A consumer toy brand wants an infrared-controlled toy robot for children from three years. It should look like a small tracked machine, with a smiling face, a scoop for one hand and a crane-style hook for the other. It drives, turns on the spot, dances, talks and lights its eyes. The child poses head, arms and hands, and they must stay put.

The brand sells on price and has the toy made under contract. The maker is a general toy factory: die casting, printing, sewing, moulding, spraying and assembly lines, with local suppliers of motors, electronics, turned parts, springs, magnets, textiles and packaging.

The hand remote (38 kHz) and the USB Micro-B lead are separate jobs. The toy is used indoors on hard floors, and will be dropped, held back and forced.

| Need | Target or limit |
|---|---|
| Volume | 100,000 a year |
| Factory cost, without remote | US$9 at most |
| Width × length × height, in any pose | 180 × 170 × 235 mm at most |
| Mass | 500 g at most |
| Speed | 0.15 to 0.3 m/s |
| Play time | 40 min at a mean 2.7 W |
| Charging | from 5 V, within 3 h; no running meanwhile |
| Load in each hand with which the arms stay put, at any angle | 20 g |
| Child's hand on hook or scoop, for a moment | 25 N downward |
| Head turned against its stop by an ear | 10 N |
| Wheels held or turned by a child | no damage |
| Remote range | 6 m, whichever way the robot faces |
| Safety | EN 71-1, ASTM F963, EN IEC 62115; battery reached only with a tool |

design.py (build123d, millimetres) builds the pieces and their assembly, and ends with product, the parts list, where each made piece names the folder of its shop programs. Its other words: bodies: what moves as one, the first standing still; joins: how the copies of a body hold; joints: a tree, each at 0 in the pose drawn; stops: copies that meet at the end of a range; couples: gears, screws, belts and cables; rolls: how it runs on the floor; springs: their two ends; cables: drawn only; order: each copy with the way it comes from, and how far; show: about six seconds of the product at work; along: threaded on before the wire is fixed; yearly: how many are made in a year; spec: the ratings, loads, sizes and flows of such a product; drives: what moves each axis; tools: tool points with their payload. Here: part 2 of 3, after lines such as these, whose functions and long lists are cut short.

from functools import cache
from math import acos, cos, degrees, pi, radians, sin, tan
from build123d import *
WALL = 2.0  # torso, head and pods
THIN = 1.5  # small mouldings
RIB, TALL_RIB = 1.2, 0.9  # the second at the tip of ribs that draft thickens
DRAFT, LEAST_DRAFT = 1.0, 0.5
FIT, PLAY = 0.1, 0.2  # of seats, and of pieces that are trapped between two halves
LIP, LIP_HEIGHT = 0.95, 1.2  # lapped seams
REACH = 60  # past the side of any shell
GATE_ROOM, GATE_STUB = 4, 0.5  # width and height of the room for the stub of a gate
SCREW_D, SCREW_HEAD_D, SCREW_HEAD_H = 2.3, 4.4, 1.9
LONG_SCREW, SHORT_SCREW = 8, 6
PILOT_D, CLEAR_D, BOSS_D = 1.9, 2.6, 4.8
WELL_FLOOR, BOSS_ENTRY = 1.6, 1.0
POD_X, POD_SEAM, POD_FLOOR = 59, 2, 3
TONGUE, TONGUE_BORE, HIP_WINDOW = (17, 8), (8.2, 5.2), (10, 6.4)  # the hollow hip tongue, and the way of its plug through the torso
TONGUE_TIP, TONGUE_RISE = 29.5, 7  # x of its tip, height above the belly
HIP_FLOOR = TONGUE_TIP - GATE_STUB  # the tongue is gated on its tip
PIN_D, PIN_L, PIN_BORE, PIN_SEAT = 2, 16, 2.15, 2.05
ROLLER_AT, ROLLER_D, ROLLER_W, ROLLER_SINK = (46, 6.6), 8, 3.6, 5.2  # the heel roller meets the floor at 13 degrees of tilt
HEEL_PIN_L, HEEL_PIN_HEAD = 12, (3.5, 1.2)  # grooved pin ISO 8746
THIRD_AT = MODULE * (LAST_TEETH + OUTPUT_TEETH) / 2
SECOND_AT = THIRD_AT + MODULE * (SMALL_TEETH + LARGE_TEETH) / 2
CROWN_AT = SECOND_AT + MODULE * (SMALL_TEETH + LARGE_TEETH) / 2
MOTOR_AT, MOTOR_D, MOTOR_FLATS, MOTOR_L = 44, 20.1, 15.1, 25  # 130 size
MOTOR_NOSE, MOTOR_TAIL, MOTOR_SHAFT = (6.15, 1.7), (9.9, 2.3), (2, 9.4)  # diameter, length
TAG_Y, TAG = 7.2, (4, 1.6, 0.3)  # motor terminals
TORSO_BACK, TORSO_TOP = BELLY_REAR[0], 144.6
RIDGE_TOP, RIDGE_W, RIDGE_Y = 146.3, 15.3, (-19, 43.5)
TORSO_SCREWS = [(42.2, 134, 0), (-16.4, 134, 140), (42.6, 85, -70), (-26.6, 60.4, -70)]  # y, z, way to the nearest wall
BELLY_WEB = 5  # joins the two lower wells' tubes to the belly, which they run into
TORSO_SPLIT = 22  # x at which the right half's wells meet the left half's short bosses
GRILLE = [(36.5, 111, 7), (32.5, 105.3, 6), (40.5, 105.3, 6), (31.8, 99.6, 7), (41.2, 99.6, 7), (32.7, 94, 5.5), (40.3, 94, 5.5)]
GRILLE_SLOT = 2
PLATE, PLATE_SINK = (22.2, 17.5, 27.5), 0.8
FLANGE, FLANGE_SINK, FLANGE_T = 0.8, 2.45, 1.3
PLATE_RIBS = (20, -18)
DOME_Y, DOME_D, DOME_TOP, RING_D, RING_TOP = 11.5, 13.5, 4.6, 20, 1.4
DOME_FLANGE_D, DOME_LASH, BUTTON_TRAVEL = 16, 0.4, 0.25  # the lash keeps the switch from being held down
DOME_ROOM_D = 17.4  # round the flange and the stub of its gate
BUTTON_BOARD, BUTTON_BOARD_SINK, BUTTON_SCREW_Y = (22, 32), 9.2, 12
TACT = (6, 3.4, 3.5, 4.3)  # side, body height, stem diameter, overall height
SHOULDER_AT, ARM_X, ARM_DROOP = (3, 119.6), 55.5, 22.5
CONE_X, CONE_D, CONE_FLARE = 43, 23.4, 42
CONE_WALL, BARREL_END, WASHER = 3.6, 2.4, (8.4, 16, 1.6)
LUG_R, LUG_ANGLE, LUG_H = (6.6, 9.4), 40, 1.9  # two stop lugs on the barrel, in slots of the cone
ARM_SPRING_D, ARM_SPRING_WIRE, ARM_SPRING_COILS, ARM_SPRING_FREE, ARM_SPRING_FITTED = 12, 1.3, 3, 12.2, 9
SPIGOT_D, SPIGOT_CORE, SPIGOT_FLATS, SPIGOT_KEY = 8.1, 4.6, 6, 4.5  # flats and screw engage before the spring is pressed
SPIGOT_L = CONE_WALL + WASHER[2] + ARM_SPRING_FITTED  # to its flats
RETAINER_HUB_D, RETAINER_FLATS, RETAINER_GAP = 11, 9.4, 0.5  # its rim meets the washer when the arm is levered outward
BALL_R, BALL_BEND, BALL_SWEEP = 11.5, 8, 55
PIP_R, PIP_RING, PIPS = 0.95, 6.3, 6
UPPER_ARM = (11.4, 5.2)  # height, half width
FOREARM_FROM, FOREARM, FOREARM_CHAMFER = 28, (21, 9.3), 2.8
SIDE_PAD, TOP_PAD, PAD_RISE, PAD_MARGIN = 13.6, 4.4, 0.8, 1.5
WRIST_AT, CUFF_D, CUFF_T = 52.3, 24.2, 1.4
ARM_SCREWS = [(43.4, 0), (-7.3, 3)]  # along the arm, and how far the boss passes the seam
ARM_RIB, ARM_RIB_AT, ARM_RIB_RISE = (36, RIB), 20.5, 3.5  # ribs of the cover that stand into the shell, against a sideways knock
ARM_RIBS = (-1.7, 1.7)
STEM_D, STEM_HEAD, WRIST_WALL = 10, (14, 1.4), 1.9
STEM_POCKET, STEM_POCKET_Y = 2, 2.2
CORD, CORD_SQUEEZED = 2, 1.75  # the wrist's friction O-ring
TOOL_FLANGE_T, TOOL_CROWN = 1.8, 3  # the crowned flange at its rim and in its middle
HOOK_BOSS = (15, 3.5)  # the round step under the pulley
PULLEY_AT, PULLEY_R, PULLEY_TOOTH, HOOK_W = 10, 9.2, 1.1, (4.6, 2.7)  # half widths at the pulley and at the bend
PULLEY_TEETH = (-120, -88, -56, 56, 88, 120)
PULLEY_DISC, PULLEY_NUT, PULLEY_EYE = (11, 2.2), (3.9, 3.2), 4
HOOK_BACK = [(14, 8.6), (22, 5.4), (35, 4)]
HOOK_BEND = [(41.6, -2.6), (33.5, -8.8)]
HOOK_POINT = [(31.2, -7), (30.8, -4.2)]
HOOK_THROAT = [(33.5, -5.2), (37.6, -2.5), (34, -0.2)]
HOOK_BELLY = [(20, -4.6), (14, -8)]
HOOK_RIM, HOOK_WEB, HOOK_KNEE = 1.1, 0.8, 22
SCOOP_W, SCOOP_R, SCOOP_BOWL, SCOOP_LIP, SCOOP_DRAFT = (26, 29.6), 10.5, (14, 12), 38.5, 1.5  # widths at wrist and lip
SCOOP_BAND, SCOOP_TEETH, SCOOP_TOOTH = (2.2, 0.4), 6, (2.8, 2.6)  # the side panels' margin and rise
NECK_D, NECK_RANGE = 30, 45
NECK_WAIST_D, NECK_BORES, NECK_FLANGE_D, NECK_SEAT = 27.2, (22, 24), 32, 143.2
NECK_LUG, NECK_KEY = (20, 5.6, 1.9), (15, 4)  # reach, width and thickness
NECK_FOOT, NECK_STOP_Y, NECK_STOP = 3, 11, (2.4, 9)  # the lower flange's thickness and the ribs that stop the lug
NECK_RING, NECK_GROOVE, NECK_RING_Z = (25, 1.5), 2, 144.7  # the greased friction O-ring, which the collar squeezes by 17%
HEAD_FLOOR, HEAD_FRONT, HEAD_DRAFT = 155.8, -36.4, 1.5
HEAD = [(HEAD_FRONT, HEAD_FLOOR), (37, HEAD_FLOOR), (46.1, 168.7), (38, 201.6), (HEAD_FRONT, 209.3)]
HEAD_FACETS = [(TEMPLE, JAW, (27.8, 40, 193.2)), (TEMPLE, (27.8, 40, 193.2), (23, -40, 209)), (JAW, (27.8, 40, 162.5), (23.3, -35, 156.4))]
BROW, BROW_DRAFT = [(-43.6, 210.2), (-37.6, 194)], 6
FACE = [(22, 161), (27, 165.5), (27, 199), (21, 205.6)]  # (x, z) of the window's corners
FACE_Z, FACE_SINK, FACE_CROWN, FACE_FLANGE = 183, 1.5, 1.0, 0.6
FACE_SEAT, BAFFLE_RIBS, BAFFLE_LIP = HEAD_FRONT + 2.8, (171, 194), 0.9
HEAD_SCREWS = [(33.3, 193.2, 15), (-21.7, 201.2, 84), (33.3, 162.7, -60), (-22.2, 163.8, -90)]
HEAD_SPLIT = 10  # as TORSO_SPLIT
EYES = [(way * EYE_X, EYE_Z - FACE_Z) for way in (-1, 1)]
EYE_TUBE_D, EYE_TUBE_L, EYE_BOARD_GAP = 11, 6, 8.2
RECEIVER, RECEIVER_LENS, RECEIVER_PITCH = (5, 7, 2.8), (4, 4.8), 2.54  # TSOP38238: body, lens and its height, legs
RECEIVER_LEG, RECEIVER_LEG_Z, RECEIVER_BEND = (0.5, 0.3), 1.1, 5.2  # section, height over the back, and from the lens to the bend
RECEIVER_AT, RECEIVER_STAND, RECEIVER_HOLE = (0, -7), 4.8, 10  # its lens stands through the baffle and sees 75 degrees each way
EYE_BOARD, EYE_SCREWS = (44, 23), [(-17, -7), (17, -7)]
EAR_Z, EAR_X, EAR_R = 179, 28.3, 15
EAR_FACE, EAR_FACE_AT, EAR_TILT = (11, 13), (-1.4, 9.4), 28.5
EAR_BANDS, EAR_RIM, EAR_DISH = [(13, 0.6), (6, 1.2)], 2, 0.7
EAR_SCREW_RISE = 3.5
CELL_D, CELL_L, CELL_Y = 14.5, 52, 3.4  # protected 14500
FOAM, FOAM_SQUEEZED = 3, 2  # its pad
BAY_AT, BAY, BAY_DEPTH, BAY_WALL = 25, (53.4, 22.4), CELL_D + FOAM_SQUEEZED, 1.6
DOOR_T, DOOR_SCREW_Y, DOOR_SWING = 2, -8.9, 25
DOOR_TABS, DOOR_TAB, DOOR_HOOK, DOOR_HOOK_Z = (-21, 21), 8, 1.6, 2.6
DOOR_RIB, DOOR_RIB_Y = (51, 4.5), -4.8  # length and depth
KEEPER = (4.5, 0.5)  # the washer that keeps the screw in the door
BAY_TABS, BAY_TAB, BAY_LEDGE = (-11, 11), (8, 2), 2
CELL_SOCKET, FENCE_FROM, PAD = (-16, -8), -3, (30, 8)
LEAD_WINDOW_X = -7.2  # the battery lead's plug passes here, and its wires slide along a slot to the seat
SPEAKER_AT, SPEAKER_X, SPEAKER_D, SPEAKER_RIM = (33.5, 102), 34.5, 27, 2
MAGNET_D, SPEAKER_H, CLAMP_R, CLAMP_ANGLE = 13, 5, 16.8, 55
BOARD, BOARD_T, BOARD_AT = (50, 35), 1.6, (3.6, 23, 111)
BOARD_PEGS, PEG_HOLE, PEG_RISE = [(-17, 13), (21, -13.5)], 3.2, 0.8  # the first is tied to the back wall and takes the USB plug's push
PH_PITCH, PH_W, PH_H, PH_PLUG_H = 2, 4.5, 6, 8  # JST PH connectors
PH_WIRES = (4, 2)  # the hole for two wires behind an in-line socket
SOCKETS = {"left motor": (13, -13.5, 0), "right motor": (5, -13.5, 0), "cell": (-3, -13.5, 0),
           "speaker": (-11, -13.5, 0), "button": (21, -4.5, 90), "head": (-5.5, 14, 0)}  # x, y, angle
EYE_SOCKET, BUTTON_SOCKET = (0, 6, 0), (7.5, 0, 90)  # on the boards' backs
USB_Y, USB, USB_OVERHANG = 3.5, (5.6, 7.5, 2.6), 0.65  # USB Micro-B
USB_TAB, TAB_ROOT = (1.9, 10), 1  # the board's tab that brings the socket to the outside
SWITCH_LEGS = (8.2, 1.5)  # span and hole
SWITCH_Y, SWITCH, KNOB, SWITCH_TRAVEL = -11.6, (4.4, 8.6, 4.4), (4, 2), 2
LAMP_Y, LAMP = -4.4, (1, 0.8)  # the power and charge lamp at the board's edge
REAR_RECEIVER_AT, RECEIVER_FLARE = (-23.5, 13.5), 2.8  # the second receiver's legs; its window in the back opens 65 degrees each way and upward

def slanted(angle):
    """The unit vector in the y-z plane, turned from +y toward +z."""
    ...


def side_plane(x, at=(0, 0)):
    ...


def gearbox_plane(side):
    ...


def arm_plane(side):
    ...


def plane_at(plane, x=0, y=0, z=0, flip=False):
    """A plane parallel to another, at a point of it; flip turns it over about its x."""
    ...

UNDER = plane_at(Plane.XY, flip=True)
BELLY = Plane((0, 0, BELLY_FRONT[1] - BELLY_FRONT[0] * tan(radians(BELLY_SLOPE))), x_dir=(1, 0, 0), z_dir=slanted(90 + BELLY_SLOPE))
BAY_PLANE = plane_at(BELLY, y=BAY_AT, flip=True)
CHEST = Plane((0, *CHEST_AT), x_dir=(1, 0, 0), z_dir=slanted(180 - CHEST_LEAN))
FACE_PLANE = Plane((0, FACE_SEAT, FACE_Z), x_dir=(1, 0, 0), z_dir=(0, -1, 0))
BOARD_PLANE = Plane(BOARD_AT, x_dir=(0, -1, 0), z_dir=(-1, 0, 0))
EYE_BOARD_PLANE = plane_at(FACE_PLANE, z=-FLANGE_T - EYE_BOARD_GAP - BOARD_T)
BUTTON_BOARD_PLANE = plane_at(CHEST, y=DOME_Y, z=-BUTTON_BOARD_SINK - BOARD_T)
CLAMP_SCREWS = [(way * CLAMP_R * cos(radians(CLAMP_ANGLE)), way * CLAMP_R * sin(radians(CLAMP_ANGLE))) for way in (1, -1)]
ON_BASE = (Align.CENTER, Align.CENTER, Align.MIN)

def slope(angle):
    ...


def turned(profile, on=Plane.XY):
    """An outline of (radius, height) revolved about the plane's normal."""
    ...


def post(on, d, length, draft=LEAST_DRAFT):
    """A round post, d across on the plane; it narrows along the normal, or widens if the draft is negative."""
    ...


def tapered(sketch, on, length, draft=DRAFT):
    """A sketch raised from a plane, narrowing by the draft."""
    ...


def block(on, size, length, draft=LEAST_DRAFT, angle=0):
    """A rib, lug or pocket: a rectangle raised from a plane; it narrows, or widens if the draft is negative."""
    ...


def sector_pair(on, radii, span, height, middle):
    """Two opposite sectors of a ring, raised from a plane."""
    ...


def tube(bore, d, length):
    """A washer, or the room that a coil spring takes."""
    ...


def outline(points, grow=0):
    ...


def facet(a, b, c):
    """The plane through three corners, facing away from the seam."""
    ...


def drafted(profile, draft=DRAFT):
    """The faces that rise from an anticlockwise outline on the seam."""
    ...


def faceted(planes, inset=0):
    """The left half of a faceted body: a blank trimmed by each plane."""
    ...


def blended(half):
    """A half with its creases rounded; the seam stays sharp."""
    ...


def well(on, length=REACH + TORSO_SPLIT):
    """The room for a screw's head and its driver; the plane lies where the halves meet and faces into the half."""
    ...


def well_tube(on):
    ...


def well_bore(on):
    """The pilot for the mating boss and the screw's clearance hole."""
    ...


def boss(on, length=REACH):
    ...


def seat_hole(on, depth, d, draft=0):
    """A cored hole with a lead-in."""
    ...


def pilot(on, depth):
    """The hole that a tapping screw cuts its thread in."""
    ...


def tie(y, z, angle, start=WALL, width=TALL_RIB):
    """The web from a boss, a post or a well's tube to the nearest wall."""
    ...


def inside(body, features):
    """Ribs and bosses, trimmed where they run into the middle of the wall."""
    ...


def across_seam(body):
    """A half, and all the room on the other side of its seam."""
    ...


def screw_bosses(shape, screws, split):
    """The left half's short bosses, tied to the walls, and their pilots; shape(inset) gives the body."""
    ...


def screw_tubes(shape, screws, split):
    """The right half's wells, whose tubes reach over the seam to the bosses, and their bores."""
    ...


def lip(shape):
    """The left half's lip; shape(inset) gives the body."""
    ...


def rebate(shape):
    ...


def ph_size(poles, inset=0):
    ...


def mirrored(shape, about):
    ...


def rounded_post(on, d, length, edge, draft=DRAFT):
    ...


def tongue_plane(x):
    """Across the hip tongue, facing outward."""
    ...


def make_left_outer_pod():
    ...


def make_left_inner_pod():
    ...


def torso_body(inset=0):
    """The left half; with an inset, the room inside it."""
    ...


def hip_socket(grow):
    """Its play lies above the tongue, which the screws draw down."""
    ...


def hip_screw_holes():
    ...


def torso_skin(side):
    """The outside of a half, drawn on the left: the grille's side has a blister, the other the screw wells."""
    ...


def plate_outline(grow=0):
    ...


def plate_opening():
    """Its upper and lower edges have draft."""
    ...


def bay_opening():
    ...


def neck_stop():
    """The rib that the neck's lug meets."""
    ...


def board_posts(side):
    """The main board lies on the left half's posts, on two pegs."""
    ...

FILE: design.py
def receiver_window(side):
    """The opening in the back for the second receiver's lens: a short land, then flared sideways and upward.."""
    half, lens = RECEIVER[0] / 2, side * (BOARD_AT[0] - BOARD_T - RECEIVER[1] / 2)
    inner, land, outer = TORSO_BACK - 2 * WALL, TORSO_BACK - THIN, TORSO_BACK + FIT
    z, start = BOARD_AT[2] + REAR_RECEIVER_AT[1], -LIP_HEIGHT - 1
    with BuildPart() as window:
        section = outline([(inner, -half), (outer, -half), (outer, half + RECEIVER_FLARE), (land, half), (inner, half)])
        add(tapered(section, side_plane(start, (0, z)), REACH / 4, LEAST_DRAFT))
        plan = outline([(start, inner), (lens + half, inner), (lens + half, land), (lens + half + RECEIVER_FLARE, outer), (start, outer)])
        add(tapered(plan, Plane.XY.offset(z - REACH / 4), REACH / 2, 0), mode=Mode.INTERSECT)
    return window.part


def torso_half(side):
    """What both halves have: wall, hip socket, shoulder bearing, neck collar and the seats of chest plate, main board and battery box."""
    clip = torso_body(WALL / 2)
    seat = Plane((0, 0, NECK_SEAT), z_dir=(slope(LEAST_DRAFT), 0, 1))
    with BuildPart() as half:
        add(torso_skin(side))
        add(torso_body(WALL), mode=Mode.SUBTRACT)
        rib_depth = FLANGE_SINK + FLANGE_T + PLAY + RIB
        plate_ribs = [block(Plane(CHEST.from_local_coords((PLATE[1] - 3, y, -rib_depth)), x_dir=CHEST.y_dir, z_dir=(1, 0, 0)), (THIN, 2 * RIB), 16, -LEAST_DRAFT) for y in PLATE_RIBS]
        add(inside(clip, [hip_socket(THIN) - hip_socket(FIT), neck_stop(), *plate_ribs]))
        stems, holes = (screw_bosses if side > 0 else screw_tubes)(torso_body, TORSO_SCREWS, TORSO_SPLIT)
        add([*stems, *inside(across_seam(clip), board_posts(side))])
        add(holes, mode=Mode.SUBTRACT)
        if side > 0:
            add(lip(torso_body) - post(Plane.XY.offset(NECK_SEAT - WALL), NECK_FLANGE_D + 2, 2 * WALL, 0))
        else:
            add(inside(clip, [tie(*at, width=BELLY_WEB) - well(side_plane(-TORSO_SPLIT, at)) for at in TORSO_SCREWS[2:]]))
            add(rebate(torso_body), mode=Mode.SUBTRACT)
        add(seat_hole(plane_at(side_plane(CONE_X, SHOULDER_AT), flip=True), CONE_WALL, SPIGOT_D + 0.2), mode=Mode.SUBTRACT)
        add(turned([(0, -1), (NECK_FLANGE_D / 2 + 0.6, -1), (NECK_FLANGE_D / 2 + 0.6, 0), (0, 0)], seat), mode=Mode.SUBTRACT)
        add(post(Plane.XY.offset(NECK_SEAT - 1), NECK_WAIST_D + 0.3, 5, 0), mode=Mode.SUBTRACT)
        add(block(side_plane(0, (0, NECK_RING_Z)), (NECK_WAIST_D + 1.3, 3 * WALL), THIN, 25), mode=Mode.SUBTRACT)  # leads the O-ring in
        add([plate_opening(), bay_opening()], mode=Mode.SUBTRACT)
        add([block(tongue_plane(HIP_FLOOR - WALL), HIP_WINDOW, WALL, 0), *hip_screw_holes()], mode=Mode.SUBTRACT)
        add(receiver_window(side), mode=Mode.SUBTRACT)
        # Notches in the back for the charge socket, its lamp and the switch's knob
        top = BOARD_AT[0] - BOARD_T
        notches = [(USB_Y, top + (BOARD_T - USB[2]) / 2, USB[2] + BOARD_T, USB_TAB[1]), (LAMP_Y, top - LAMP[0] / 2, *LAMP),
                   (SWITCH_Y, top - SWITCH[2] / 2, KNOB[1], KNOB[1] + SWITCH_TRAVEL)]
        for z, x, width, height in notches:
            end = plane_at(side_plane(side * x + width / 2 + 0.4, (TORSO_BACK - WALL / 2, BOARD_AT[2] + z)), flip=True)
            add(block(end, (2 * WALL, height + 1.2), 3 * WALL, -DRAFT), mode=Mode.SUBTRACT)
    return half.part


@cache
def make_left_torso():
    seat = side_plane(SPEAKER_X, SPEAKER_AT)
    bore = SPEAKER_D / 2 + FIT
    clamp_bosses = [plane_at(seat, *at, -SPEAKER_RIM) for at in CLAMP_SCREWS]
    with BuildPart() as half:
        add(torso_half(1))
        ring = turned([(bore, FIT - SPEAKER_RIM), (bore + 1, FIT - SPEAKER_RIM), (bore + 1.2, 10), (bore - 1, 10), (bore - 0.8, 0), (bore, 0)], seat)
        add(inside(torso_body(WALL / 2), [ring, *(boss(on) for on in clamp_bosses)]))
        add([pilot(on, SHORT_SCREW - 0.6) for on in clamp_bosses], mode=Mode.SUBTRACT)
        with BuildSketch(side_plane(SPEAKER_X + 2)):
            for y, z, length in GRILLE:
                with Locations((y, z)):
                    SlotOverall(length, GRILLE_SLOT)
        extrude(amount=CONE_X - SPEAKER_X, mode=Mode.SUBTRACT)
    return half.part


@cache
def make_right_torso():
    return mirrored(torso_half(-1), Plane.YZ)


@cache
def make_chest_plate():
    back, floor = FLANGE_SINK + FLANGE_T, PLATE_SINK + THIN
    ring = plane_at(Plane.XY, 0, DOME_Y, -PLATE_SINK)
    with BuildPart() as plate:
        add(tapered(plate_outline(FLANGE), Plane.XY.offset(-back), FLANGE_T, 0))
        add(tapered(plate_outline(-FIT), Plane.XY.offset(-FLANGE_SINK), FLANGE_SINK - PLATE_SINK, 0))
        add(tapered(plate_outline(-THIN), Plane.XY.offset(-back), back - floor, 0), mode=Mode.SUBTRACT)
        add(rounded_post(ring, RING_D, RING_TOP + PLATE_SINK, 1.8))
        add(post(ring.offset(-THIN), DOME_ROOM_D, THIN + DOME_LASH, 0), mode=Mode.SUBTRACT)
        add(post(ring, DOME_D + 0.4, RING_D, 0), mode=Mode.SUBTRACT)
        for way in (1, -1):  # bosses for the button board
            on = plane_at(Plane.XY, 0, DOME_Y + way * BUTTON_SCREW_Y, -BUTTON_BOARD_SINK)
            add(boss(on, BUTTON_BOARD_SINK - floor))
            add(pilot(on, BUTTON_BOARD_SINK - floor), mode=Mode.SUBTRACT)
    return plate.part


def dome_body(inset):
    r, top = DOME_D / 2 - inset, DOME_TOP - inset
    with BuildPart() as body:
        with BuildSketch(Plane.XZ):
            with BuildLine():
                Polyline((0, top), (0, -PLATE_SINK - RIB), (r, -PLATE_SINK - RIB), (r, RING_TOP - 0.4))
                TangentArc((0, top), (r, RING_TOP - 0.4), tangent=(1, 0))
            make_face()
        revolve(axis=Axis.Z)
    return body.part


@cache
def make_chest_dome():
    plunger = TACT[3] - BUTTON_BOARD_SINK
    with BuildPart() as dome:
        add(dome_body(0))
        add(post(plane_at(UNDER, z=PLATE_SINK), DOME_FLANGE_D, RIB, 0))
        add(dome_body(RIB), mode=Mode.SUBTRACT)
        add(post(Plane.XY.offset(plunger), 2.2, DOME_TOP - RIB / 2 - plunger, -LEAST_DRAFT))
    return dome.part


def bay_room():
    return block(UNDER, BAY, BAY_DEPTH, LEAST_DRAFT)


def door_notches():
    return [block(plane_at(UNDER, x, -BAY[1] / 2 - BAY_WALL), (DOOR_TAB + 0.8, 2 * BAY_WALL + 0.4), DOOR_HOOK_Z + THIN + 1, DRAFT) for x in DOOR_TABS]


@cache
def make_battery_box():
    length, width = (size + 2 * BAY_WALL for size in BAY)
    floor = plane_at(Plane.XY, z=-BAY_DEPTH)
    with BuildPart() as box:
        add(block(UNDER, (length, width), BAY_DEPTH + THIN))
        add(bay_room(), mode=Mode.SUBTRACT)
        skin_at = length / 2 * slope(DRAFT)
        for way in (1, -1):
            add(block(plane_at(Plane.XY, way * (length / 2 + BAY_LEDGE / 4), 0, -skin_at), (1.5 * BAY_LEDGE, width), skin_at + DOOR_T, 0))
            for x in BAY_TABS:
                under = WALL + PLAY + (abs(x) + BAY_TAB[0] / 2) * slope(DRAFT)
                add(block(plane_at(UNDER, x, way * (width / 2 + BAY_TAB[1] / 4), under), (BAY_TAB[0], 1.5 * BAY_TAB[1]), THIN, 0))
        add(block(plane_at(Plane.XY, (length - BAY_LEDGE) / 2), (2 * GATE_STUB, GATE_ROOM), DOOR_T, -DRAFT), mode=Mode.SUBTRACT)
        fence_y = CELL_Y - CELL_D / 2 - RIB / 2 - 2 * FIT
        add(block(plane_at(floor, (FENCE_FROM + BAY[0] / 2) / 2, fence_y), (BAY[0] / 2 - FENCE_FROM, RIB), CELL_D / 2 + 1))
        seat = plane_at(floor, *CELL_SOCKET)
        add(block(seat, ph_size(2, -FIT - RIB), WALL, 0) - block(seat, ph_size(2, -FIT), WALL, 0))
        screw = plane_at(UNDER, 0, -DOOR_SCREW_Y)
        add(boss(screw, BAY_DEPTH))
        add([post(screw, BOSS_D + 2 * PLAY, KEEPER[1], 0), pilot(screw.offset(KEEPER[1]), BAY_DEPTH - KEEPER[1] - 1)], mode=Mode.SUBTRACT)
        add(door_notches(), mode=Mode.SUBTRACT)
        with BuildSketch(floor.offset(-THIN)):
            with Locations((LEAD_WINDOW_X, CELL_SOCKET[1])):
                Rectangle(*ph_size(2, -0.4))
            with Locations((CELL_SOCKET[0] - PH_WIRES[0] / 2, CELL_SOCKET[1])):
                Rectangle(LEAD_WINDOW_X - CELL_SOCKET[0], PH_WIRES[1], align=(Align.MIN, Align.CENTER))
        extrude(amount=THIN + WALL, mode=Mode.SUBTRACT)
    return box.part


@cache
def make_battery_door():
    """Two tabs hook under the belly; the door swings shut between the sills, and one captive screw holds it."""
    length, edge = 2 * (BAY[0] / 2 + BAY_WALL - BAY_LEDGE / 2 - FIT), BAY[1] / 2 + BAY_WALL - FIT
    back, tip, foot, lean = edge - THIN, edge + DOOR_HOOK, -DOOR_HOOK_Z - THIN, DOOR_HOOK_Z * slope(DRAFT)
    tab = outline([(back, 0), (back + lean, foot), (tip, foot), (tip, -DOOR_HOOK_Z - 0.3), (tip - 0.5, -DOOR_HOOK_Z), (edge + lean, -DOOR_HOOK_Z), (edge, 0)])
    with BuildPart() as door:
        add(block(Plane.XY, (length, 2 * edge), DOOR_T, DRAFT))
        add(post(plane_at(Plane.XY, 0, DOOR_SCREW_Y), CLEAR_D, DOOR_T, 0), mode=Mode.SUBTRACT)
        for x in DOOR_TABS:
            add(tapered(tab, Plane.YZ.offset(x - DOOR_TAB), 2 * DOOR_TAB, 0) & block(plane_at(UNDER, x), (DOOR_TAB, REACH), -foot, DRAFT))
        add(block(plane_at(UNDER, 0, -DOOR_RIB_Y), (DOOR_RIB[0], RIB), DOOR_RIB[1]))
    return door.part


@cache
def make_speaker_clamp():
    with BuildPart() as clamp:
        with BuildSketch():
            Circle(SPEAKER_D / 2 + 0.6)
            SlotCenterToCenter(2 * CLAMP_R, 2 * CLEAR_D + 0.6, rotation=CLAMP_ANGLE)
            Circle(SPEAKER_D / 2 - 2, mode=Mode.SUBTRACT)
            with Locations(CLAMP_SCREWS):
                Circle(CLEAR_D / 2, mode=Mode.SUBTRACT)
        extrude(amount=RIB)
    return clamp.part


# Arms, the same on both sides
def ball(inset):
    """The flattened ball cap: a tight arc that runs into a wide one."""
    centre, sweep = Vector(BALL_R - BALL_BEND, 0), Vector(1, 0).rotate(Axis.Z, BALL_SWEEP)
    crown = centre.X / sweep.X
    with BuildPart() as body:
        with BuildSketch(Plane.XZ):
            with BuildLine():
                CenterArc(centre, BALL_BEND - inset, 0, BALL_SWEEP)
                top = CenterArc(centre - sweep * crown, crown + BALL_BEND - inset, BALL_SWEEP, 90 - BALL_SWEEP)
                Polyline(top @ 1, (0, 0), (BALL_R - inset, 0))
            make_face()
        revolve(axis=Axis.Z)
    return body.part


def bar(start, end, height, width, corner):
    """A length of the arm, drawn upward from the seam, with chamfered edges."""
    with BuildPart() as body:
        add(block(plane_at(Plane.XY, (start + end) / 2), (end - start, height), width, DRAFT))
        chamfer(body.edges().group_by(Axis.Z)[-1].filter_by(Axis.X), corner)
    return body.part


def wrist_disc(start, thickness, d):
    """The upper half of a disc across the arm, with draft on its faces."""
    with BuildPart() as disc:
        add(post(Plane.YZ.offset(start), d, thickness, 0))
        add(block(plane_at(Plane.XY, start + thickness / 2), (thickness, 2 * d), d), mode=Mode.INTERSECT)
    return disc.part


@cache
def arm_body(half, inset=0):
    """The outer (1) or the inner (-1) half, drawn upward from the seam; with an inset, the room inside it."""
    end = WRIST_AT - (WRIST_WALL if inset else CUFF_T / 2)
    with BuildPart() as body:
        if half > 0:
            add(ball(inset))
        else:
            add(rounded_post(Plane.XY, 2 * (BALL_R - inset), ARM_X - CONE_X - inset * BARREL_END / THIN, 0.6))
        add(bar(BALL_R / 2, FOREARM_FROM + 3, UPPER_ARM[0] - 2 * inset, UPPER_ARM[1] - inset, 0.6))
        add(bar(FOREARM_FROM + inset, end, FOREARM[0] - 2 * inset, FOREARM[1] - inset, FOREARM_CHAMFER - inset / 2))
        if not inset:
            start = FOREARM_FROM + PAD_MARGIN
            add(bar(start, end - FIT, SIDE_PAD, FOREARM[1] + PAD_RISE, 0.4))
            add(bar(start, end - FIT, FOREARM[0] + 2 * PAD_RISE, TOP_PAD, 0.4))
            add(wrist_disc(WRIST_AT - CUFF_T, CUFF_T, CUFF_D))
    return body.part


def spigot(play=0):
    """From the barrel's face: the journal, then two flats that key the retainer."""
    with BuildPart() as body:
        add(post(Plane.XY, SPIGOT_D + 2 * play, SPIGOT_L + SPIGOT_KEY))
        chamfer(body.edges().group_by(Axis.Z)[-1], 0.3)
        with Locations([(0, way * (SPIGOT_FLATS + 2 * play), SPIGOT_L) for way in (1, -1)]):
            Box(2 * SPIGOT_D, SPIGOT_FLATS + 2 * play, SPIGOT_KEY, align=ON_BASE, mode=Mode.SUBTRACT)
    return body.part


def spigot_pilot():
    return pilot(plane_at(UNDER, z=CONE_X - ARM_X - SPIGOT_L - SPIGOT_KEY), LONG_SCREW)


@cache
def arm_skin(half):
    with BuildPart() as skin:
        add(arm_body(half))
        if half > 0:
            crown = (BALL_R - BALL_BEND) / cos(radians(BALL_SWEEP)) + BALL_BEND
            top = skin.part.faces().filter_by(GeomType.SPHERE)[0].bounding_box().max.Z - 0.1
            with Locations((0, 0, top)):
                Sphere(PIP_R)
            with Locations((0, 0, top - crown + (crown**2 - PIP_RING**2) ** 0.5)), PolarLocations(PIP_RING, PIPS, start_angle=10):
                Sphere(PIP_R)
        else:
            barrel = Plane.XY.offset(ARM_X - CONE_X)
            add([barrel * spigot(), *sector_pair(barrel, LUG_R, LUG_ANGLE, LUG_H, 90)])
            add([well(plane_at(Plane.XY, x, 0, past)) for x, past in ARM_SCREWS], mode=Mode.SUBTRACT)
    return skin.part


def wrist_bore():
    return post(Plane.YZ.offset(WRIST_AT - WRIST_WALL - 1), STEM_D + 0.2, WRIST_WALL + 2, 0)


@cache
def make_arm_shell():
    with BuildPart() as shell:
        add(arm_skin(1))
        add([arm_body(1, THIN), wrist_bore()], mode=Mode.SUBTRACT)
        for x, past in ARM_SCREWS:
            add(inside(arm_body(1, THIN / 2), [boss(plane_at(Plane.XY, x))]))
            add(post(plane_at(UNDER, x), BOSS_D, past + BOSS_ENTRY))
            add(pilot(plane_at(Plane.XY, x, 0, -past - BOSS_ENTRY), LONG_SCREW - 0.6), mode=Mode.SUBTRACT)
    return shell.part


@cache
def make_arm_cover():
    with BuildPart() as cover:
        add(arm_skin(-1))
        add([arm_body(-1, THIN), wrist_bore()], mode=Mode.SUBTRACT)
        for x, past in ARM_SCREWS:
            on = plane_at(Plane.XY, x, 0, past)
            add(inside(arm_body(-1, THIN / 2), [well_tube(on) - well(on)]))
            add(well_bore(on), mode=Mode.SUBTRACT)
        ribs = [plane_at(Plane.XY, ARM_RIB_AT, y, -ARM_RIB_RISE) for y in ARM_RIBS]
        add(inside(arm_body(-1, THIN / 2), [post(Plane.XY, SPIGOT_D, REACH / 4, -LEAST_DRAFT), *(block(on, ARM_RIB, REACH / 4, -LEAST_DRAFT) for on in ribs)]))
        add([block(on, ARM_RIB, ARM_RIB_RISE, -LEAST_DRAFT) for on in ribs])
        core = post(Plane.XY, SPIGOT_CORE, ARM_X - CONE_X + SPIGOT_L + SPIGOT_KEY - LONG_SCREW - THIN)
        add([spigot_pilot(), core], mode=Mode.SUBTRACT)
        mirror(about=Plane.XY, mode=Mode.REPLACE)
    return cover.part


def retainer_skin():
    """A cup over the spring, which seats on z = 0; the hub's flats give a grip and show how the inner ones lie."""
    depth = ARM_SPRING_FITTED - RETAINER_GAP
    with BuildPart() as skin:
        add(post(Plane.XY, RETAINER_HUB_D, SPIGOT_KEY + WALL, DRAFT))
        add(block(Plane.XY, (2 * RETAINER_HUB_D, RETAINER_FLATS), SPIGOT_KEY + WALL, DRAFT), mode=Mode.INTERSECT)
        add(post(Plane.XY.offset(-depth), WASHER[1], depth + THIN, DRAFT))
    return skin.part


@cache
def make_shoulder_retainer():
    with BuildPart() as retainer:
        add(retainer_skin())
        add(post(UNDER, ARM_SPRING_D + 0.7, ARM_SPRING_FITTED, -DRAFT), mode=Mode.SUBTRACT)
        add(Pos(Z=-SPIGOT_L) * spigot(FIT), mode=Mode.SUBTRACT)
        add(post(Plane.XY, SPIGOT_D + 1, 0.8, 40) & block(Plane.XY, (2 * SPIGOT_D, SPIGOT_FLATS + 1.2), 0.8, 40), mode=Mode.SUBTRACT)  # lead-in
        add(post(Plane.XY, CLEAR_D, SPIGOT_KEY + WALL, 0), mode=Mode.SUBTRACT)
    return retainer.part


@cache
def make_shoulder_spring():
    return tube(ARM_SPRING_D - 2 * ARM_SPRING_WIRE, ARM_SPRING_D, ARM_SPRING_FITTED)

def tool_root():
    """The upper half of a tool's crowned flange and its headed, cored stem."""
    neck, r = WRIST_WALL + CORD_SQUEEZED, CUFF_D / 2 + FIT
    with BuildPart() as root:
        with BuildSketch():
            with BuildLine():
                Polyline((TOOL_CROWN, 0), (0, 0), (0, r), (TOOL_FLANGE_T, r))
                TangentArc((TOOL_CROWN, 0), (TOOL_FLANGE_T, r), tangent=(0, 1))
            make_face()
        revolve(axis=Axis.X, revolution_arc=180)
        add(block(Plane.XY.shift_origin((TOOL_CROWN, 0, 0)), (2 * TOOL_CROWN, 4 * r), 2 * r), mode=Mode.INTERSECT)  # draft on the back
        add(post(Plane.YZ.offset(-neck - 0.5), STEM_D, neck + 1, 0).split(Plane.XY))
        add(wrist_disc(-neck - STEM_HEAD[1], STEM_HEAD[1], STEM_HEAD[0]))
        add([block(plane_at(Plane.XY, -neck / 2, way * STEM_POCKET_Y, THIN / 2), (neck - 0.8, STEM_POCKET), STEM_D, -DRAFT) for way in (1, -1)], mode=Mode.SUBTRACT)
    return root.part


def hook_outline():
    with BuildSketch() as sketch:
        with BuildLine():
            Polyline(*reversed(HOOK_BELLY), HOOK_THROAT[2])
            Polyline(HOOK_BELLY[1], *HOOK_BACK)
            ThreePointArc(HOOK_BACK[-1], *HOOK_BEND)
            ThreePointArc(HOOK_BEND[-1], *HOOK_POINT)
            Line(HOOK_POINT[-1], HOOK_THROAT[0])
            ThreePointArc(HOOK_THROAT)
        make_face()
    return sketch.sketch


@cache
def make_hook():
    wide, narrow = HOOK_W
    pulley = plane_at(Plane.XY, PULLEY_AT)
    with BuildPart() as shank:
        add(tapered(hook_outline(), Plane.XY, wide - 0.2))
        flank = outline([(HOOK_KNEE, wide - 0.2), (HOOK_BACK[-1][0] - 2, narrow), (REACH, narrow), (REACH, wide), (HOOK_KNEE, wide)])
        add(tapered(flank, Plane.XZ.offset(-REACH / 2), REACH, 0), mode=Mode.SUBTRACT)
        with BuildSketch(Plane.XY.offset(wide)):
            add(hook_outline())
            offset(amount=-HOOK_RIM, kind=Kind.INTERSECTION)
        extrude(amount=HOOK_WEB - wide, taper=DRAFT, mode=Mode.SUBTRACT)
    with BuildPart() as hook:
        add([shank.part, post(pulley, 2 * PULLEY_R, wide, DRAFT), post(pulley, 2 * (PULLEY_R + PULLEY_TOOTH - FIT), HOOK_WEB, 0)])
        for angle in PULLEY_TEETH:
            at = Vector(PULLEY_R, 0).rotate(Axis.Z, angle)
            add(block(plane_at(pulley, at.X, at.Y), (2 * PULLEY_TOOTH, 2.2), wide - FIT, DRAFT, angle))
        add(post(pulley.offset(HOOK_WEB), 2 * (PULLEY_R - RIB), wide, -DRAFT), mode=Mode.SUBTRACT)
        add(rounded_post(pulley, *PULLEY_DISC, 0.6))
        with BuildSketch(pulley):
            RegularPolygon(PULLEY_NUT[0], 6)
        extrude(amount=PULLEY_NUT[1])
        add(post(pulley.offset(1.2), PULLEY_EYE, wide, -3), mode=Mode.SUBTRACT)
        split(bisect_by=Plane.YZ.offset(TOOL_FLANGE_T / 2))
        add([tool_root(), wrist_disc(TOOL_FLANGE_T, HOOK_BOSS[1] - TOOL_FLANGE_T, HOOK_BOSS[0])])
        mirror(about=Plane.XY)
    return hook.part


def scoop_plan(start, end, grow):
    half = lambda x: (SCOOP_W[0] + (SCOOP_W[1] - SCOOP_W[0]) * x / SCOOP_LIP) / 2 + grow
    return outline([(start, -half(start)), (end, -half(end)), (end, half(end)), (start, half(start))])


def scoop_body(inset, wider=None, back=None):
    """The bucket, open toward -z: back wall, round bottom and sloping floor."""
    centre, r = Vector(SCOOP_BOWL), SCOOP_R - inset

    def touch(start, way):
        to = Vector(start, 0) - centre
        return centre + to.normalized().rotate(Axis.Z, way * degrees(acos(r / to.length))) * r

    back, lip_at = back or TOOL_FLANGE_T / 4 + inset, SCOOP_LIP - 1.3 * inset
    with BuildPart() as body:
        with BuildSketch(Plane.XZ):
            with BuildLine():
                Polyline(touch(back, -1), (back, 0), (lip_at, 0), touch(lip_at, 1))
                ThreePointArc(touch(lip_at, 1), centre + Vector(0, r), touch(back, -1))
            make_face()
        extrude(amount=SCOOP_W[1], both=True)
        add(tapered(scoop_plan(-2, SCOOP_LIP + 2, wider or -inset), Plane.XY, REACH / 2, SCOOP_DRAFT), mode=Mode.INTERSECT)
    return body.part


@cache
def make_scoop():
    span = SCOOP_W[1] - 1
    pitch = (span - SCOOP_TOOTH[1]) / (SCOOP_TEETH - 1)
    tooth = outline([(SCOOP_LIP - 4, 0), (SCOOP_LIP + SCOOP_TOOTH[0], 0), (SCOOP_LIP + SCOOP_TOOTH[0], 1.0), (SCOOP_LIP - 4, 4.2)])
    with BuildPart() as scoop:
        add(tool_root())
        mirror(about=Plane.XY)
        add(scoop_body(0))
        add([scoop_body(*SCOOP_BAND), tapered(scoop_plan(TOOL_FLANGE_T, SCOOP_LIP - 3, SCOOP_BAND[1]), Plane.XY, SCOOP_BAND[0], SCOOP_DRAFT)])
        add([tapered(tooth, Plane.XZ.offset(k * pitch - span / 2), SCOOP_TOOTH[1], 0) for k in range(SCOOP_TEETH)])
        add(scoop_body(THIN, back=TOOL_CROWN + PLAY), mode=Mode.SUBTRACT)
    return scoop.part


# Neck and head
def neck_ends():
    """The heights of the flanges' inner faces."""
    return NECK_SEAT - PLAY, HEAD_FLOOR + WALL + NECK_WAIST_D / 2 * slope(HEAD_DRAFT)


def neck_bore():
    """From the foot upward; it is narrower behind the O-ring's groove."""
    (low, high), (narrow, wide) = neck_ends(), (d / 2 for d in NECK_BORES)
    return [(narrow, low - NECK_FOOT), (narrow + FIT, RIDGE_TOP), (wide, RIDGE_TOP + WALL), (wide + PLAY, high + THIN)]


def neck_profile():
    """A spool with a groove in its lower waist; the faces are coned for draft."""
    waist, body, flange, groove, cone = NECK_WAIST_D / 2, NECK_D / 2, NECK_FLANGE_D / 2, NECK_RING[0] / 2, 0.08
    (low, high), under, over = neck_ends(), NECK_RING_Z - NECK_GROOVE / 2, NECK_RING_Z + NECK_GROOVE / 2
    return [(flange, low - NECK_FOOT + 2 * cone), (flange, low - cone), (waist, low), (waist, under), (groove, under + cone), (groove, over - cone), (waist, over),
            (waist, RIDGE_TOP), (body, RIDGE_TOP + cone), (body, HEAD_FLOOR - cone), (waist, HEAD_FLOOR), (waist, high), (flange, high + cone),
            (flange, high + THIN - 2 * cone), *reversed(neck_bore())]


@cache
def make_neck():
    (reach, width, thickness), foot = NECK_LUG, neck_bore()[0][1]
    with BuildPart() as neck:
        add(turned(neck_profile()))
        start = NECK_WAIST_D / 2 - 0.5
        add(block(plane_at(Plane.XY, 0, (start + reach) / 2, foot + PLAY), (width, reach - start), thickness, 0))
        for way in (1, -1):  # keys in the head's floor
            add(block(plane_at(Plane.XY, 0, way * (start + NECK_KEY[0] - 0.3) / 2, HEAD_FLOOR - 0.5), (NECK_KEY[1], NECK_KEY[0] - 0.3 - start), WALL + 1.5, 0))
    return neck.part


def head_planes():
    return [*drafted(HEAD, HEAD_DRAFT), *(facet(*corners) for corners in HEAD_FACETS)]


@cache
def head_body(inset=0):
    with BuildPart() as body:
        add(faceted(head_planes(), inset))
        if inset:  # the floor of the ear's pocket
            add(post(side_plane(EAR_X - inset, (0, EAR_Z)), 2 * (EAR_R + inset), 6, -20), mode=Mode.SUBTRACT)
    return body.part


def face_outline(grow=0):
    return outline([(way * x, z - FACE_Z) for way in (1, -1) for x, z in FACE[::way]], grow)


@cache
def head_skin(side):
    planes = head_planes()
    brow = faceted([*planes[:4], *planes[5:], drafted(BROW, BROW_DRAFT)[0], Plane((0, HEAD_FRONT + WALL, 0), z_dir=(0, 1, 0))])
    with BuildPart() as skin:
        add(blended(head_body() + brow))
        pocket = side_plane(EAR_X, (0, EAR_Z))
        add(post(pocket, 2 * (EAR_R + FIT), 5, 0), mode=Mode.SUBTRACT)
        for width, rise in EAR_BANDS:
            add(post(pocket, 2 * (EAR_R + rise + FIT), 5, 0) & block(plane_at(pocket, 0, EAR_R), (width + 2 * FIT, EAR_R), 5, 0), mode=Mode.SUBTRACT)
        if side < 0:
            add([well(side_plane(-HEAD_SPLIT, at)) for at in HEAD_SCREWS], mode=Mode.SUBTRACT)
    return skin.part


def face_opening():
    """Through the rim and under the brow; its upper and lower edges have draft."""
    (chin_x, chin), cheek, temple, (brow_x, brow) = FACE
    corners = [(-2 * LIP_HEIGHT, chin - 0.3), (chin_x, chin), cheek, temple, (brow_x, brow), (-2 * LIP_HEIGHT, brow + 0.3)]
    return tapered(outline([(x, z - FACE_Z) for x, z in corners]), FACE_PLANE, REACH / 4, 0)


def head_half(side):
    clip = head_body(WALL / 2)
    with BuildPart() as half:
        add(head_skin(side))
        add(head_body(WALL), mode=Mode.SUBTRACT)
        behind = FACE_SEAT + FLANGE_T + RIB + PLAY + THIN
        add(inside(clip, [block(side_plane(FACE[1][0] - 3, (behind, z)), (2 * THIN, RIB), 10, -LEAST_DRAFT) for z in BAFFLE_RIBS]))
        stems, holes = (screw_bosses if side > 0 else screw_tubes)(head_body, HEAD_SCREWS, HEAD_SPLIT)
        add(stems)
        add(holes, mode=Mode.SUBTRACT)
        if side > 0:
            add(lip(head_body))
        else:
            add(rebate(head_body), mode=Mode.SUBTRACT)
        floor = Plane.XY.offset(HEAD_FLOOR - 1)
        add(face_opening(), mode=Mode.SUBTRACT)
        add(post(floor, NECK_WAIST_D + FIT, 2 * WALL, 0), mode=Mode.SUBTRACT)
        add(block(floor, (NECK_KEY[1] + FIT, 2 * NECK_KEY[0] - 0.4), 2 * WALL, 0), mode=Mode.SUBTRACT)
        add(post(side_plane(EAR_X - WALL, (0, EAR_Z + EAR_SCREW_RISE)), CLEAR_D, WALL, 0), mode=Mode.SUBTRACT)
    return half.part


@cache
def make_left_head():
    return head_half(1)


@cache
def make_right_head():
    return mirrored(head_half(-1), Plane.YZ)


def face_lens(inset):
    """The gently crowned field of the window."""
    r, top = 1.3 * FACE[1][0], FACE_SEAT - HEAD_FRONT - FACE_SINK + FACE_CROWN - inset
    with BuildPart() as lens:
        with BuildSketch(Plane.XZ):
            with BuildLine():
                Polyline((0, top), (0, -FLANGE_T), (r, -FLANGE_T), (r, top - FACE_CROWN))
                TangentArc((0, top), (r, top - FACE_CROWN), tangent=(1, 0))
            make_face()
        revolve(axis=Axis.Z)
        add(tapered(face_outline(-FIT - inset), Plane.XY.offset(-FLANGE_T), 3 * WALL, 0), mode=Mode.INTERSECT)
    return lens.part


@cache
def make_face_window():
    with BuildPart() as window:
        extrude(face_outline(FACE_FLANGE), amount=FLANGE_T, dir=(0, 0, -1))
        add(face_lens(0))
        add(face_lens(THIN), mode=Mode.SUBTRACT)
    return window.part


@cache
def make_light_baffle():
    with BuildPart() as baffle:
        extrude(face_outline(0.3), amount=RIB, dir=(0, 0, -1))
        extrude(face_outline(-2 * FIT - THIN) - face_outline(-2 * FIT - THIN - RIB), amount=BAFFLE_LIP, dir=(0, 0, 1))  # enters the window
        for x, y in EYES:
            add(post(plane_at(UNDER, x, -y), EYE_TUBE_D + 2 * RIB, EYE_TUBE_L, 3))
            add(post(plane_at(UNDER, x, -y), EYE_TUBE_D, EYE_TUBE_L, 3), mode=Mode.SUBTRACT)
        add(post(plane_at(Plane.XY, *RECEIVER_AT, flip=True), RECEIVER_HOLE, RIB, 10), mode=Mode.SUBTRACT)
        for at in EYE_SCREWS:
            on = plane_at(Plane.XY, *at, -EYE_BOARD_GAP)
            add(boss(on, EYE_BOARD_GAP - RIB))
            add(pilot(on, EYE_BOARD_GAP - RIB), mode=Mode.SUBTRACT)
    return baffle.part


def ear_face_plane():
    return Plane((0, *EAR_FACE_AT), x_dir=(1, 0, 0), z_dir=slanted(90 + EAR_TILT))


def ear_body(grow):
    """Lofted from the round base to the slanted oval face."""
    (face_x, face_y), (y, z) = EAR_FACE, EAR_FACE_AT
    middle = Plane((0, 0.3 * y, z / 2), x_dir=(1, 0, 0), z_dir=slanted(90 + EAR_TILT / 2))
    with BuildPart() as body:
        for plane, x_r, y_r in ((Plane.XY, EAR_R, EAR_R), (middle, 0.91 * EAR_R, 0.94 * EAR_R), (ear_face_plane(), face_x, face_y)):
            with BuildSketch(plane):
                Ellipse(y_r + grow + 0.001, x_r + grow, rotation=-90)
        loft()
        if grow < 0:
            split(bisect_by=ear_face_plane().offset(grow - EAR_DISH), keep=Keep.BOTTOM)
    return body.part


@cache
def make_ear():
    with BuildPart() as ear:
        add(ear_body(0))
        for width, rise in EAR_BANDS:
            add(ear_body(rise) & block(plane_at(Plane.XY, 0, EAR_R), (width, 1.4 * EAR_R), 2 * EAR_R, DRAFT))
        for depth in (0, EAR_DISH):
            with BuildSketch(ear_face_plane().offset(-depth)):
                Ellipse(*(r - EAR_RIM - depth for r in reversed(EAR_FACE)), rotation=-90)
        loft(mode=Mode.SUBTRACT)
        add(ear_body(-THIN), mode=Mode.SUBTRACT)
        screw = plane_at(Plane.XY, 0, EAR_SCREW_RISE)
        add(boss(screw, EAR_R).split(ear_face_plane().offset(-THIN), Keep.BOTTOM))
        add(pilot(screw, LONG_SCREW + 1), mode=Mode.SUBTRACT)
    return ear.part


# Circuit boards
def circuit_board(size, holes, hole_d=2.7):
    with BuildPart() as board:
        with BuildSketch():
            Rectangle(*size)
            with Locations(holes):
                Circle(hole_d / 2, mode=Mode.SUBTRACT)
        extrude(amount=BOARD_T)
    return board.part


def make_main_board():
    with BuildPart() as board:
        add(circuit_board(BOARD, BOARD_PEGS, PEG_HOLE))
        with Locations((-BOARD[0] / 2, USB_Y)):
            Box(*USB_TAB, BOARD_T, align=(Align.MAX, Align.CENTER, Align.MIN))
        fillet(board.edges().filter_by(Axis.Z).group_by(Axis.X)[1].sort_by(Axis.Y)[1:3], TAB_ROOT)
        with Locations([((SWITCH[0] - BOARD[0]) / 2 + FIT, SWITCH_Y + way * SWITCH_LEGS[0] / 2) for way in (1, -1)]):
            Hole(SWITCH_LEGS[1] / 2)
    return board.part


def make_eye_board():
    return circuit_board(EYE_BOARD, EYE_SCREWS)


def make_button_board():
    return circuit_board(BUTTON_BOARD, [(0, BUTTON_SCREW_Y), (0, -BUTTON_SCREW_Y)])


@cache
def make_screw(length=LONG_SCREW):
    r, head = SCREW_D / 2, SCREW_HEAD_D / 2
    with BuildPart() as screw:
        add(turned([(0, -length), (0.25, -length), (r, 0.8 * SCREW_D - length), (r, 0), (head, 0), (head, 1.1), (1.45, SCREW_HEAD_H), (0, SCREW_HEAD_H)]))
        add([block(plane_at(UNDER, z=-SCREW_HEAD_H), (2.2, 0.6), 0.9, 8, angle) for angle in (0, 90)], mode=Mode.SUBTRACT)
    return screw.part


def make_screw_keeper():
    return tube(SCREW_D, *KEEPER)


@cache
def make_pin():
    with BuildPart() as pin:
        Cylinder(PIN_D / 2, PIN_L, align=ON_BASE)
        chamfer(pin.edges().filter_by(GeomType.CIRCLE), 0.2)
    return pin.part


def make_shoulder_washer():
    return tube(*WASHER)


@cache
def make_heel_pin():
    with BuildPart() as pin:
        add(post(UNDER, PIN_D, HEEL_PIN_L, 0))
        chamfer(pin.edges().group_by(Axis.Z)[0], 0.2)
        add(rounded_post(Plane.XY, *HEEL_PIN_HEAD, 1, 0))
    return pin.part


def o_ring(bore, cord):
    with BuildPart() as ring:
        Torus((bore + cord) / 2, cord / 2)
    return ring.part


def make_neck_ring():
    return o_ring(*NECK_RING)


def make_wrist_ring():
    return o_ring(STEM_D, CORD)


@cache
def make_motor():
    """Can and end cap; the shaft points along +z, and the flats face x."""
    with BuildPart() as can:
        with BuildSketch():
            Circle(MOTOR_D / 2)
            Rectangle(MOTOR_FLATS, MOTOR_D, mode=Mode.INTERSECT)
        extrude(amount=-MOTOR_L)
        add([post(Plane.XY, *MOTOR_NOSE, 0), post(UNDER.offset(MOTOR_L), *MOTOR_TAIL, 0)])
        add([block(plane_at(UNDER, 0, y, MOTOR_L), (TAG[2], TAG[1]), TAG[0], 0) for y in (TAG_Y, -TAG_Y)])
        add(post(Plane.XY.offset(-MOTOR_L), MOTOR_SHAFT[0] + 0.06, 2 * MOTOR_L, 0), mode=Mode.SUBTRACT)
    return can.part


@cache
def make_motor_shaft():
    return post(Plane.XY.offset(-MOTOR_L), MOTOR_SHAFT[0], MOTOR_L + MOTOR_SHAFT[1], 0)


@cache
def make_motor_capacitor():
    with BuildPart() as capacitor:
        Cylinder(2, 1.8)
        Box(0.5, 2 * TAG_Y + TAG[1], 0.5)
    return capacitor.part


def ph_blade(poles, grip=0):
    """The part of a JST PH plug that enters its socket, with its polarising rib."""
    on = Plane.XY.offset(THIN)
    return [block(on, ph_size(poles, 0.5 + grip), PH_H - THIN, 0), block(plane_at(on, 0, PH_W / 2 - 0.3), (1, 0.6), PH_H - THIN, 0)]


@cache
def make_socket(poles=2):
    with BuildPart() as socket:
        Box(*ph_size(poles), PH_H, align=ON_BASE)
        add(ph_blade(poles, 0.01), mode=Mode.SUBTRACT)
    return socket.part


@cache
def make_plug(poles=2):
    with BuildPart() as plug:
        add(ph_blade(poles))
        add(block(Plane.XY.offset(PH_H), ph_size(poles), PH_PLUG_H - PH_H, 0))
    return plug.part


def make_usb_socket():
    """USB Micro-B receptacle; its mouth, 6.9 x 1.85, faces -x."""
    with BuildPart() as socket:
        Box(*USB, align=(Align.MIN, Align.CENTER, Align.MIN))
        mouth = Plane.YZ.shift_origin((0, 0, USB[2] / 2))
        add(block(mouth, (6.9, 1.85), 3.5, 0), mode=Mode.SUBTRACT)
        add(block(plane_at(mouth, 0, 0.25, 0.8), (5, 0.6), 3, 0))
    return socket.part


def switch_slider(travel=0):
    return block(Plane.YZ.shift_origin((0, 0, SWITCH[2] / 2)).offset(-KNOB[0]), (KNOB[1] + travel, KNOB[1]), KNOB[0] + SWITCH[0] / 2, 0)


def make_switch():
    with BuildPart() as switch:
        Box(*SWITCH, align=(Align.MIN, Align.CENTER, Align.MIN))
        add(switch_slider(SWITCH_TRAVEL), mode=Mode.SUBTRACT)
    return switch.part


def make_tact_switch():
    with BuildPart() as switch:
        Box(TACT[0], TACT[0], TACT[1], align=ON_BASE)
        add(post(Plane.XY.offset(TACT[1] - 1 - BUTTON_TRAVEL), TACT[2] + FIT, TACT[1], 0), mode=Mode.SUBTRACT)
    return switch.part


def make_tact_stem():
    return post(Plane.XY.offset(TACT[1] - 1), TACT[2], TACT[3] - TACT[1] + 1, 0)


@cache
def make_led():
    with BuildPart() as led:
        add(rounded_post(Plane.XY, 5, 8.6, 2.4, 0))
        Cylinder(2.9, 1, align=ON_BASE)
    return led.part


def make_receiver():
    """It lies on its back; the lens looks along +z."""
    with BuildPart() as receiver:
        Box(*RECEIVER, align=ON_BASE)
        add(rounded_post(Plane.XY, *RECEIVER_LENS, 1.9, 0))
    return receiver.part


def make_raised_receiver():
    """On legs that are bent down to the board, which is z = 0."""
    (width, t), top = RECEIVER_LEG, RECEIVER_STAND + RECEIVER_LEG_Z
    leg = outline([(0, top), (0, top - t), (RECEIVER_BEND - t / 2, top - t), (RECEIVER_BEND - t / 2, 0), (RECEIVER_BEND + t / 2, 0), (RECEIVER_BEND + t / 2, top)])
    with BuildPart() as receiver:
        add(Pos(Z=RECEIVER_STAND) * make_receiver())
        add([tapered(leg, Plane.YZ.offset(k * RECEIVER_PITCH - width / 2), width, 0) for k in (-1, 0, 1)])
    return receiver.part


def make_speaker():
    """The cone faces +z."""
    r, magnet = SPEAKER_D / 2, MAGNET_D / 2
    return turned([(0, -SPEAKER_H), (magnet, -SPEAKER_H), (magnet, -3), (r - 2.5, -SPEAKER_RIM), (r, -SPEAKER_RIM), (r, 0), (r - 1.5, 0), (4, -1.4), (0, -0.8)])


def make_cell():
    with BuildPart() as cell:
        Cylinder(CELL_D / 2, CELL_L, rotation=(0, 90, 0))
        fillet(cell.edges().filter_by(GeomType.CIRCLE), 0.6)
    return cell.part


def make_cell_pad():
    return block(UNDER, PAD, FOAM, 0)


# Places
SIDES = (1, -1)  # left, right


def at(plane, x=0, y=0, z=0, flip=False, angle=0):
    return plane_at(plane, x, y, z, flip).location * Rot(Z=angle)


def facing(x, place, way):
    """A round piece on an axis across the robot, its z pointing that way."""
    return Plane((x, *place[:2]), x_dir=(0, 1, 0), z_dir=(way, 0, 0)).location


def motor_plane(side):
    box = gearbox_plane(side)
    return Plane(box.from_local_coords((MOTOR_AT, 0, 0)), x_dir=-box.z_dir, z_dir=-box.x_dir)


def ear_plane(side):
    return Plane((side * EAR_X, 0, EAR_Z), x_dir=(0, side, 0), z_dir=(side, 0, 0))


def wrist_ring_place(side):
    arm = arm_plane(side)
    return Plane(arm.from_local_coords((WRIST_AT - WRIST_WALL - CORD_SQUEEZED / 2, 0, 0)), z_dir=arm.x_dir).location


def on_spigot(side, depth):
    """Inside the torso, at a depth from the barrel's face."""
    return at(arm_plane(side), z=CONE_X - ARM_X - depth, flip=True)


SOCKET_PLACES = {name: at(BOARD_PLANE, x, y, BOARD_T, angle=angle) for name, (x, y, angle) in SOCKETS.items()}
SOCKET_PLACES["dome"] = at(BUTTON_BOARD_PLANE, *BUTTON_SOCKET[:2], flip=True, angle=-BUTTON_SOCKET[2])
SOCKET_PLACES["bay"] = at(BAY_PLANE, *CELL_SOCKET, -BAY_DEPTH)
SOCKET_PLACES["eyes"] = at(EYE_BOARD_PLANE, *EYE_SOCKET[:2], flip=True)
SOCKET_PLACES |= {name: Plane(tongue_plane(side * (TONGUE_TIP + PH_H)).origin, x_dir=BELLY.y_dir, z_dir=(-side, 0, 0)).location
                  for name, side in zip(("left hip", "right hip"), SIDES)}
TWO_POLE, FIVE_POLE = ["left motor", "right motor", "cell", "speaker", "button", "dome", "bay", "left hip", "right hip"], ["head", "eyes"]
REAR_RECEIVER_PLANE = Plane(BOARD_PLANE.from_local_coords((REAR_RECEIVER_AT[0] + RECEIVER_LEG_Z, REAR_RECEIVER_AT[1], BOARD_T + RECEIVER[1] / 2)),
                            x_dir=(0, 0, 1), z_dir=(0, 1, 0))
CLAMP_PLANE = side_plane(SPEAKER_X - SPEAKER_RIM - RIB, SPEAKER_AT)
GEAR_PINS = (THIRD_AT, SECOND_AT, CROWN_AT)
SCREW_SEAT = BOSS_ENTRY + WELL_FLOOR
ROLLER_X = POD_X + POD_SEAM - ROLLER_SINK

if __name__ == "__main__":
    assembly = Compound(children=[
        Location() * make_left_torso(),  # Left torso-1
        Location() * make_right_torso(),  # Right torso-1
        *[facing(TORSO_SPLIT - SCREW_SEAT, place, -1) * make_screw() for place in TORSO_SCREWS],  # Torso screw
        at(CHEST) * make_chest_plate(),  # Chest plate-1
        at(CHEST, y=DOME_Y) * make_chest_dome(),  # Chest dome-1
        at(BUTTON_BOARD_PLANE) * make_button_board(),  # Button board-1
        at(BUTTON_BOARD_PLANE, z=BOARD_T) * make_tact_switch(),  # Tact switch-1
        at(BUTTON_BOARD_PLANE, z=BOARD_T) * make_tact_stem(),  # Tact stem-1
        *[at(BUTTON_BOARD_PLANE, y=way * BUTTON_SCREW_Y, flip=True) * make_screw() for way in (1, -1)],  # Button screw
        at(BOARD_PLANE) * make_main_board(),  # Main board-1
        at(REAR_RECEIVER_PLANE) * make_receiver(),  # Rear IR receiver-1
        at(BOARD_PLANE, -BOARD[0] / 2 - USB_TAB[0] - USB_OVERHANG, USB_Y, BOARD_T) * make_usb_socket(),  # Charge socket-1
        at(BOARD_PLANE, -BOARD[0] / 2, SWITCH_Y, BOARD_T) * make_switch(),  # Main switch-1
        at(BOARD_PLANE, -BOARD[0] / 2, SWITCH_Y + SWITCH_TRAVEL / 2, BOARD_T) * switch_slider(),  # Switch knob-1
        *[SOCKET_PLACES[name] * make_socket() for name in TWO_POLE[:6]],  # Socket
        SOCKET_PLACES["bay"] * make_socket(),  # Cell socket-1
        *[SOCKET_PLACES[name] * make_socket() for name in TWO_POLE[-2:]],  # Hip socket
        *[SOCKET_PLACES[name] * make_plug() for name in TWO_POLE],  # Plug
        *[SOCKET_PLACES[name] * make_socket(5) for name in FIVE_POLE],  # Head socket
        *[SOCKET_PLACES[name] * make_plug(5) for name in FIVE_POLE],  # Head plug
        at(side_plane(SPEAKER_X, SPEAKER_AT)) * make_speaker(),  # Speaker-1
        at(CLAMP_PLANE) * make_speaker_clamp(),  # Speaker clamp-1
        *[at(CLAMP_PLANE, *place, flip=True) * make_screw(SHORT_SCREW) for place in CLAMP_SCREWS],  # Clamp screw
        at(BAY_PLANE) * make_battery_box(),  # Battery box-1
        at(BAY_PLANE, 0, CELL_Y, CELL_D / 2 - BAY_DEPTH) * make_cell(),  # Cell-1
        at(BAY_PLANE) * make_battery_door(),  # Battery door-1
        at(BAY_PLANE, 0, CELL_Y) * make_cell_pad(),  # Cell pad-1
        at(BAY_PLANE, 0, DOOR_SCREW_Y, DOOR_T) * make_screw(),  # Door screw-1
        at(BAY_PLANE, 0, DOOR_SCREW_Y, flip=True) * make_screw_keeper(),  # Screw keeper-1
        Location() * make_neck(),  # Neck-1
        Location((0, 0, NECK_RING_Z)) * make_neck_ring(),  # Neck ring-1
        Location() * make_left_head(),  # Left head-1
        Location() * make_right_head(),  # Right head-1
        *[facing(HEAD_SPLIT - SCREW_SEAT, place, -1) * make_screw() for place in HEAD_SCREWS],  # Head screw
        *[at(ear_plane(side)) * make_ear() for side in SIDES],  # Ear
        *[at(ear_plane(side), 0, EAR_SCREW_RISE, -WALL, flip=True) * make_screw() for side in SIDES],  # Ear screw
        at(FACE_PLANE) * make_face_window(),  # Face window-1
        at(FACE_PLANE, z=-FLANGE_T) * make_light_baffle(),  # Light baffle-1
        at(EYE_BOARD_PLANE) * make_eye_board(),  # Eye board-1
        *[at(EYE_BOARD_PLANE, *place, flip=True) * make_screw() for place in EYE_SCREWS],  # Eye screw
        at(EYE_BOARD_PLANE, *EYES[0], BOARD_T) * make_led(),  # Red LED-1
        at(EYE_BOARD_PLANE, *EYES[1], BOARD_T) * make_led(),  # Blue LED-1
        at(EYE_BOARD_PLANE, *RECEIVER_AT, BOARD_T) * make_raised_receiver(),  # IR receiver-1
        *[at(arm_plane(side)) * make_arm_shell() for side in SIDES],  # Arm shell
        *[at(arm_plane(side)) * make_arm_cover() for side in SIDES],  # Arm cover
        *[at(arm_plane(side), x, 0, -past - SCREW_SEAT, flip=True) * make_screw() for side in SIDES for x, past in ARM_SCREWS],  # Arm screw
        *[on_spigot(side, CONE_WALL) * make_shoulder_washer() for side in SIDES],  # Shoulder washer
        *[on_spigot(side, CONE_WALL + WASHER[2]) * make_shoulder_spring() for side in SIDES],  # Shoulder spring
        *[on_spigot(side, SPIGOT_L) * make_shoulder_retainer() for side in SIDES],  # Shoulder retainer
        *[on_spigot(side, SPIGOT_L + SPIGOT_KEY + WALL) * make_screw() for side in SIDES],  # Shoulder screw
        at(arm_plane(1), WRIST_AT) * make_scoop(),  # Scoop-1
        at(arm_plane(-1), WRIST_AT) * make_hook(),  # Hook-1
        *[wrist_ring_place(side) * make_wrist_ring() for side in SIDES],  # Wrist ring
        at(side_plane(POD_X)) * make_left_outer_pod(),  # Left outer pod-1
        at(side_plane(POD_X)) * make_left_inner_pod(),  # Left inner pod-1
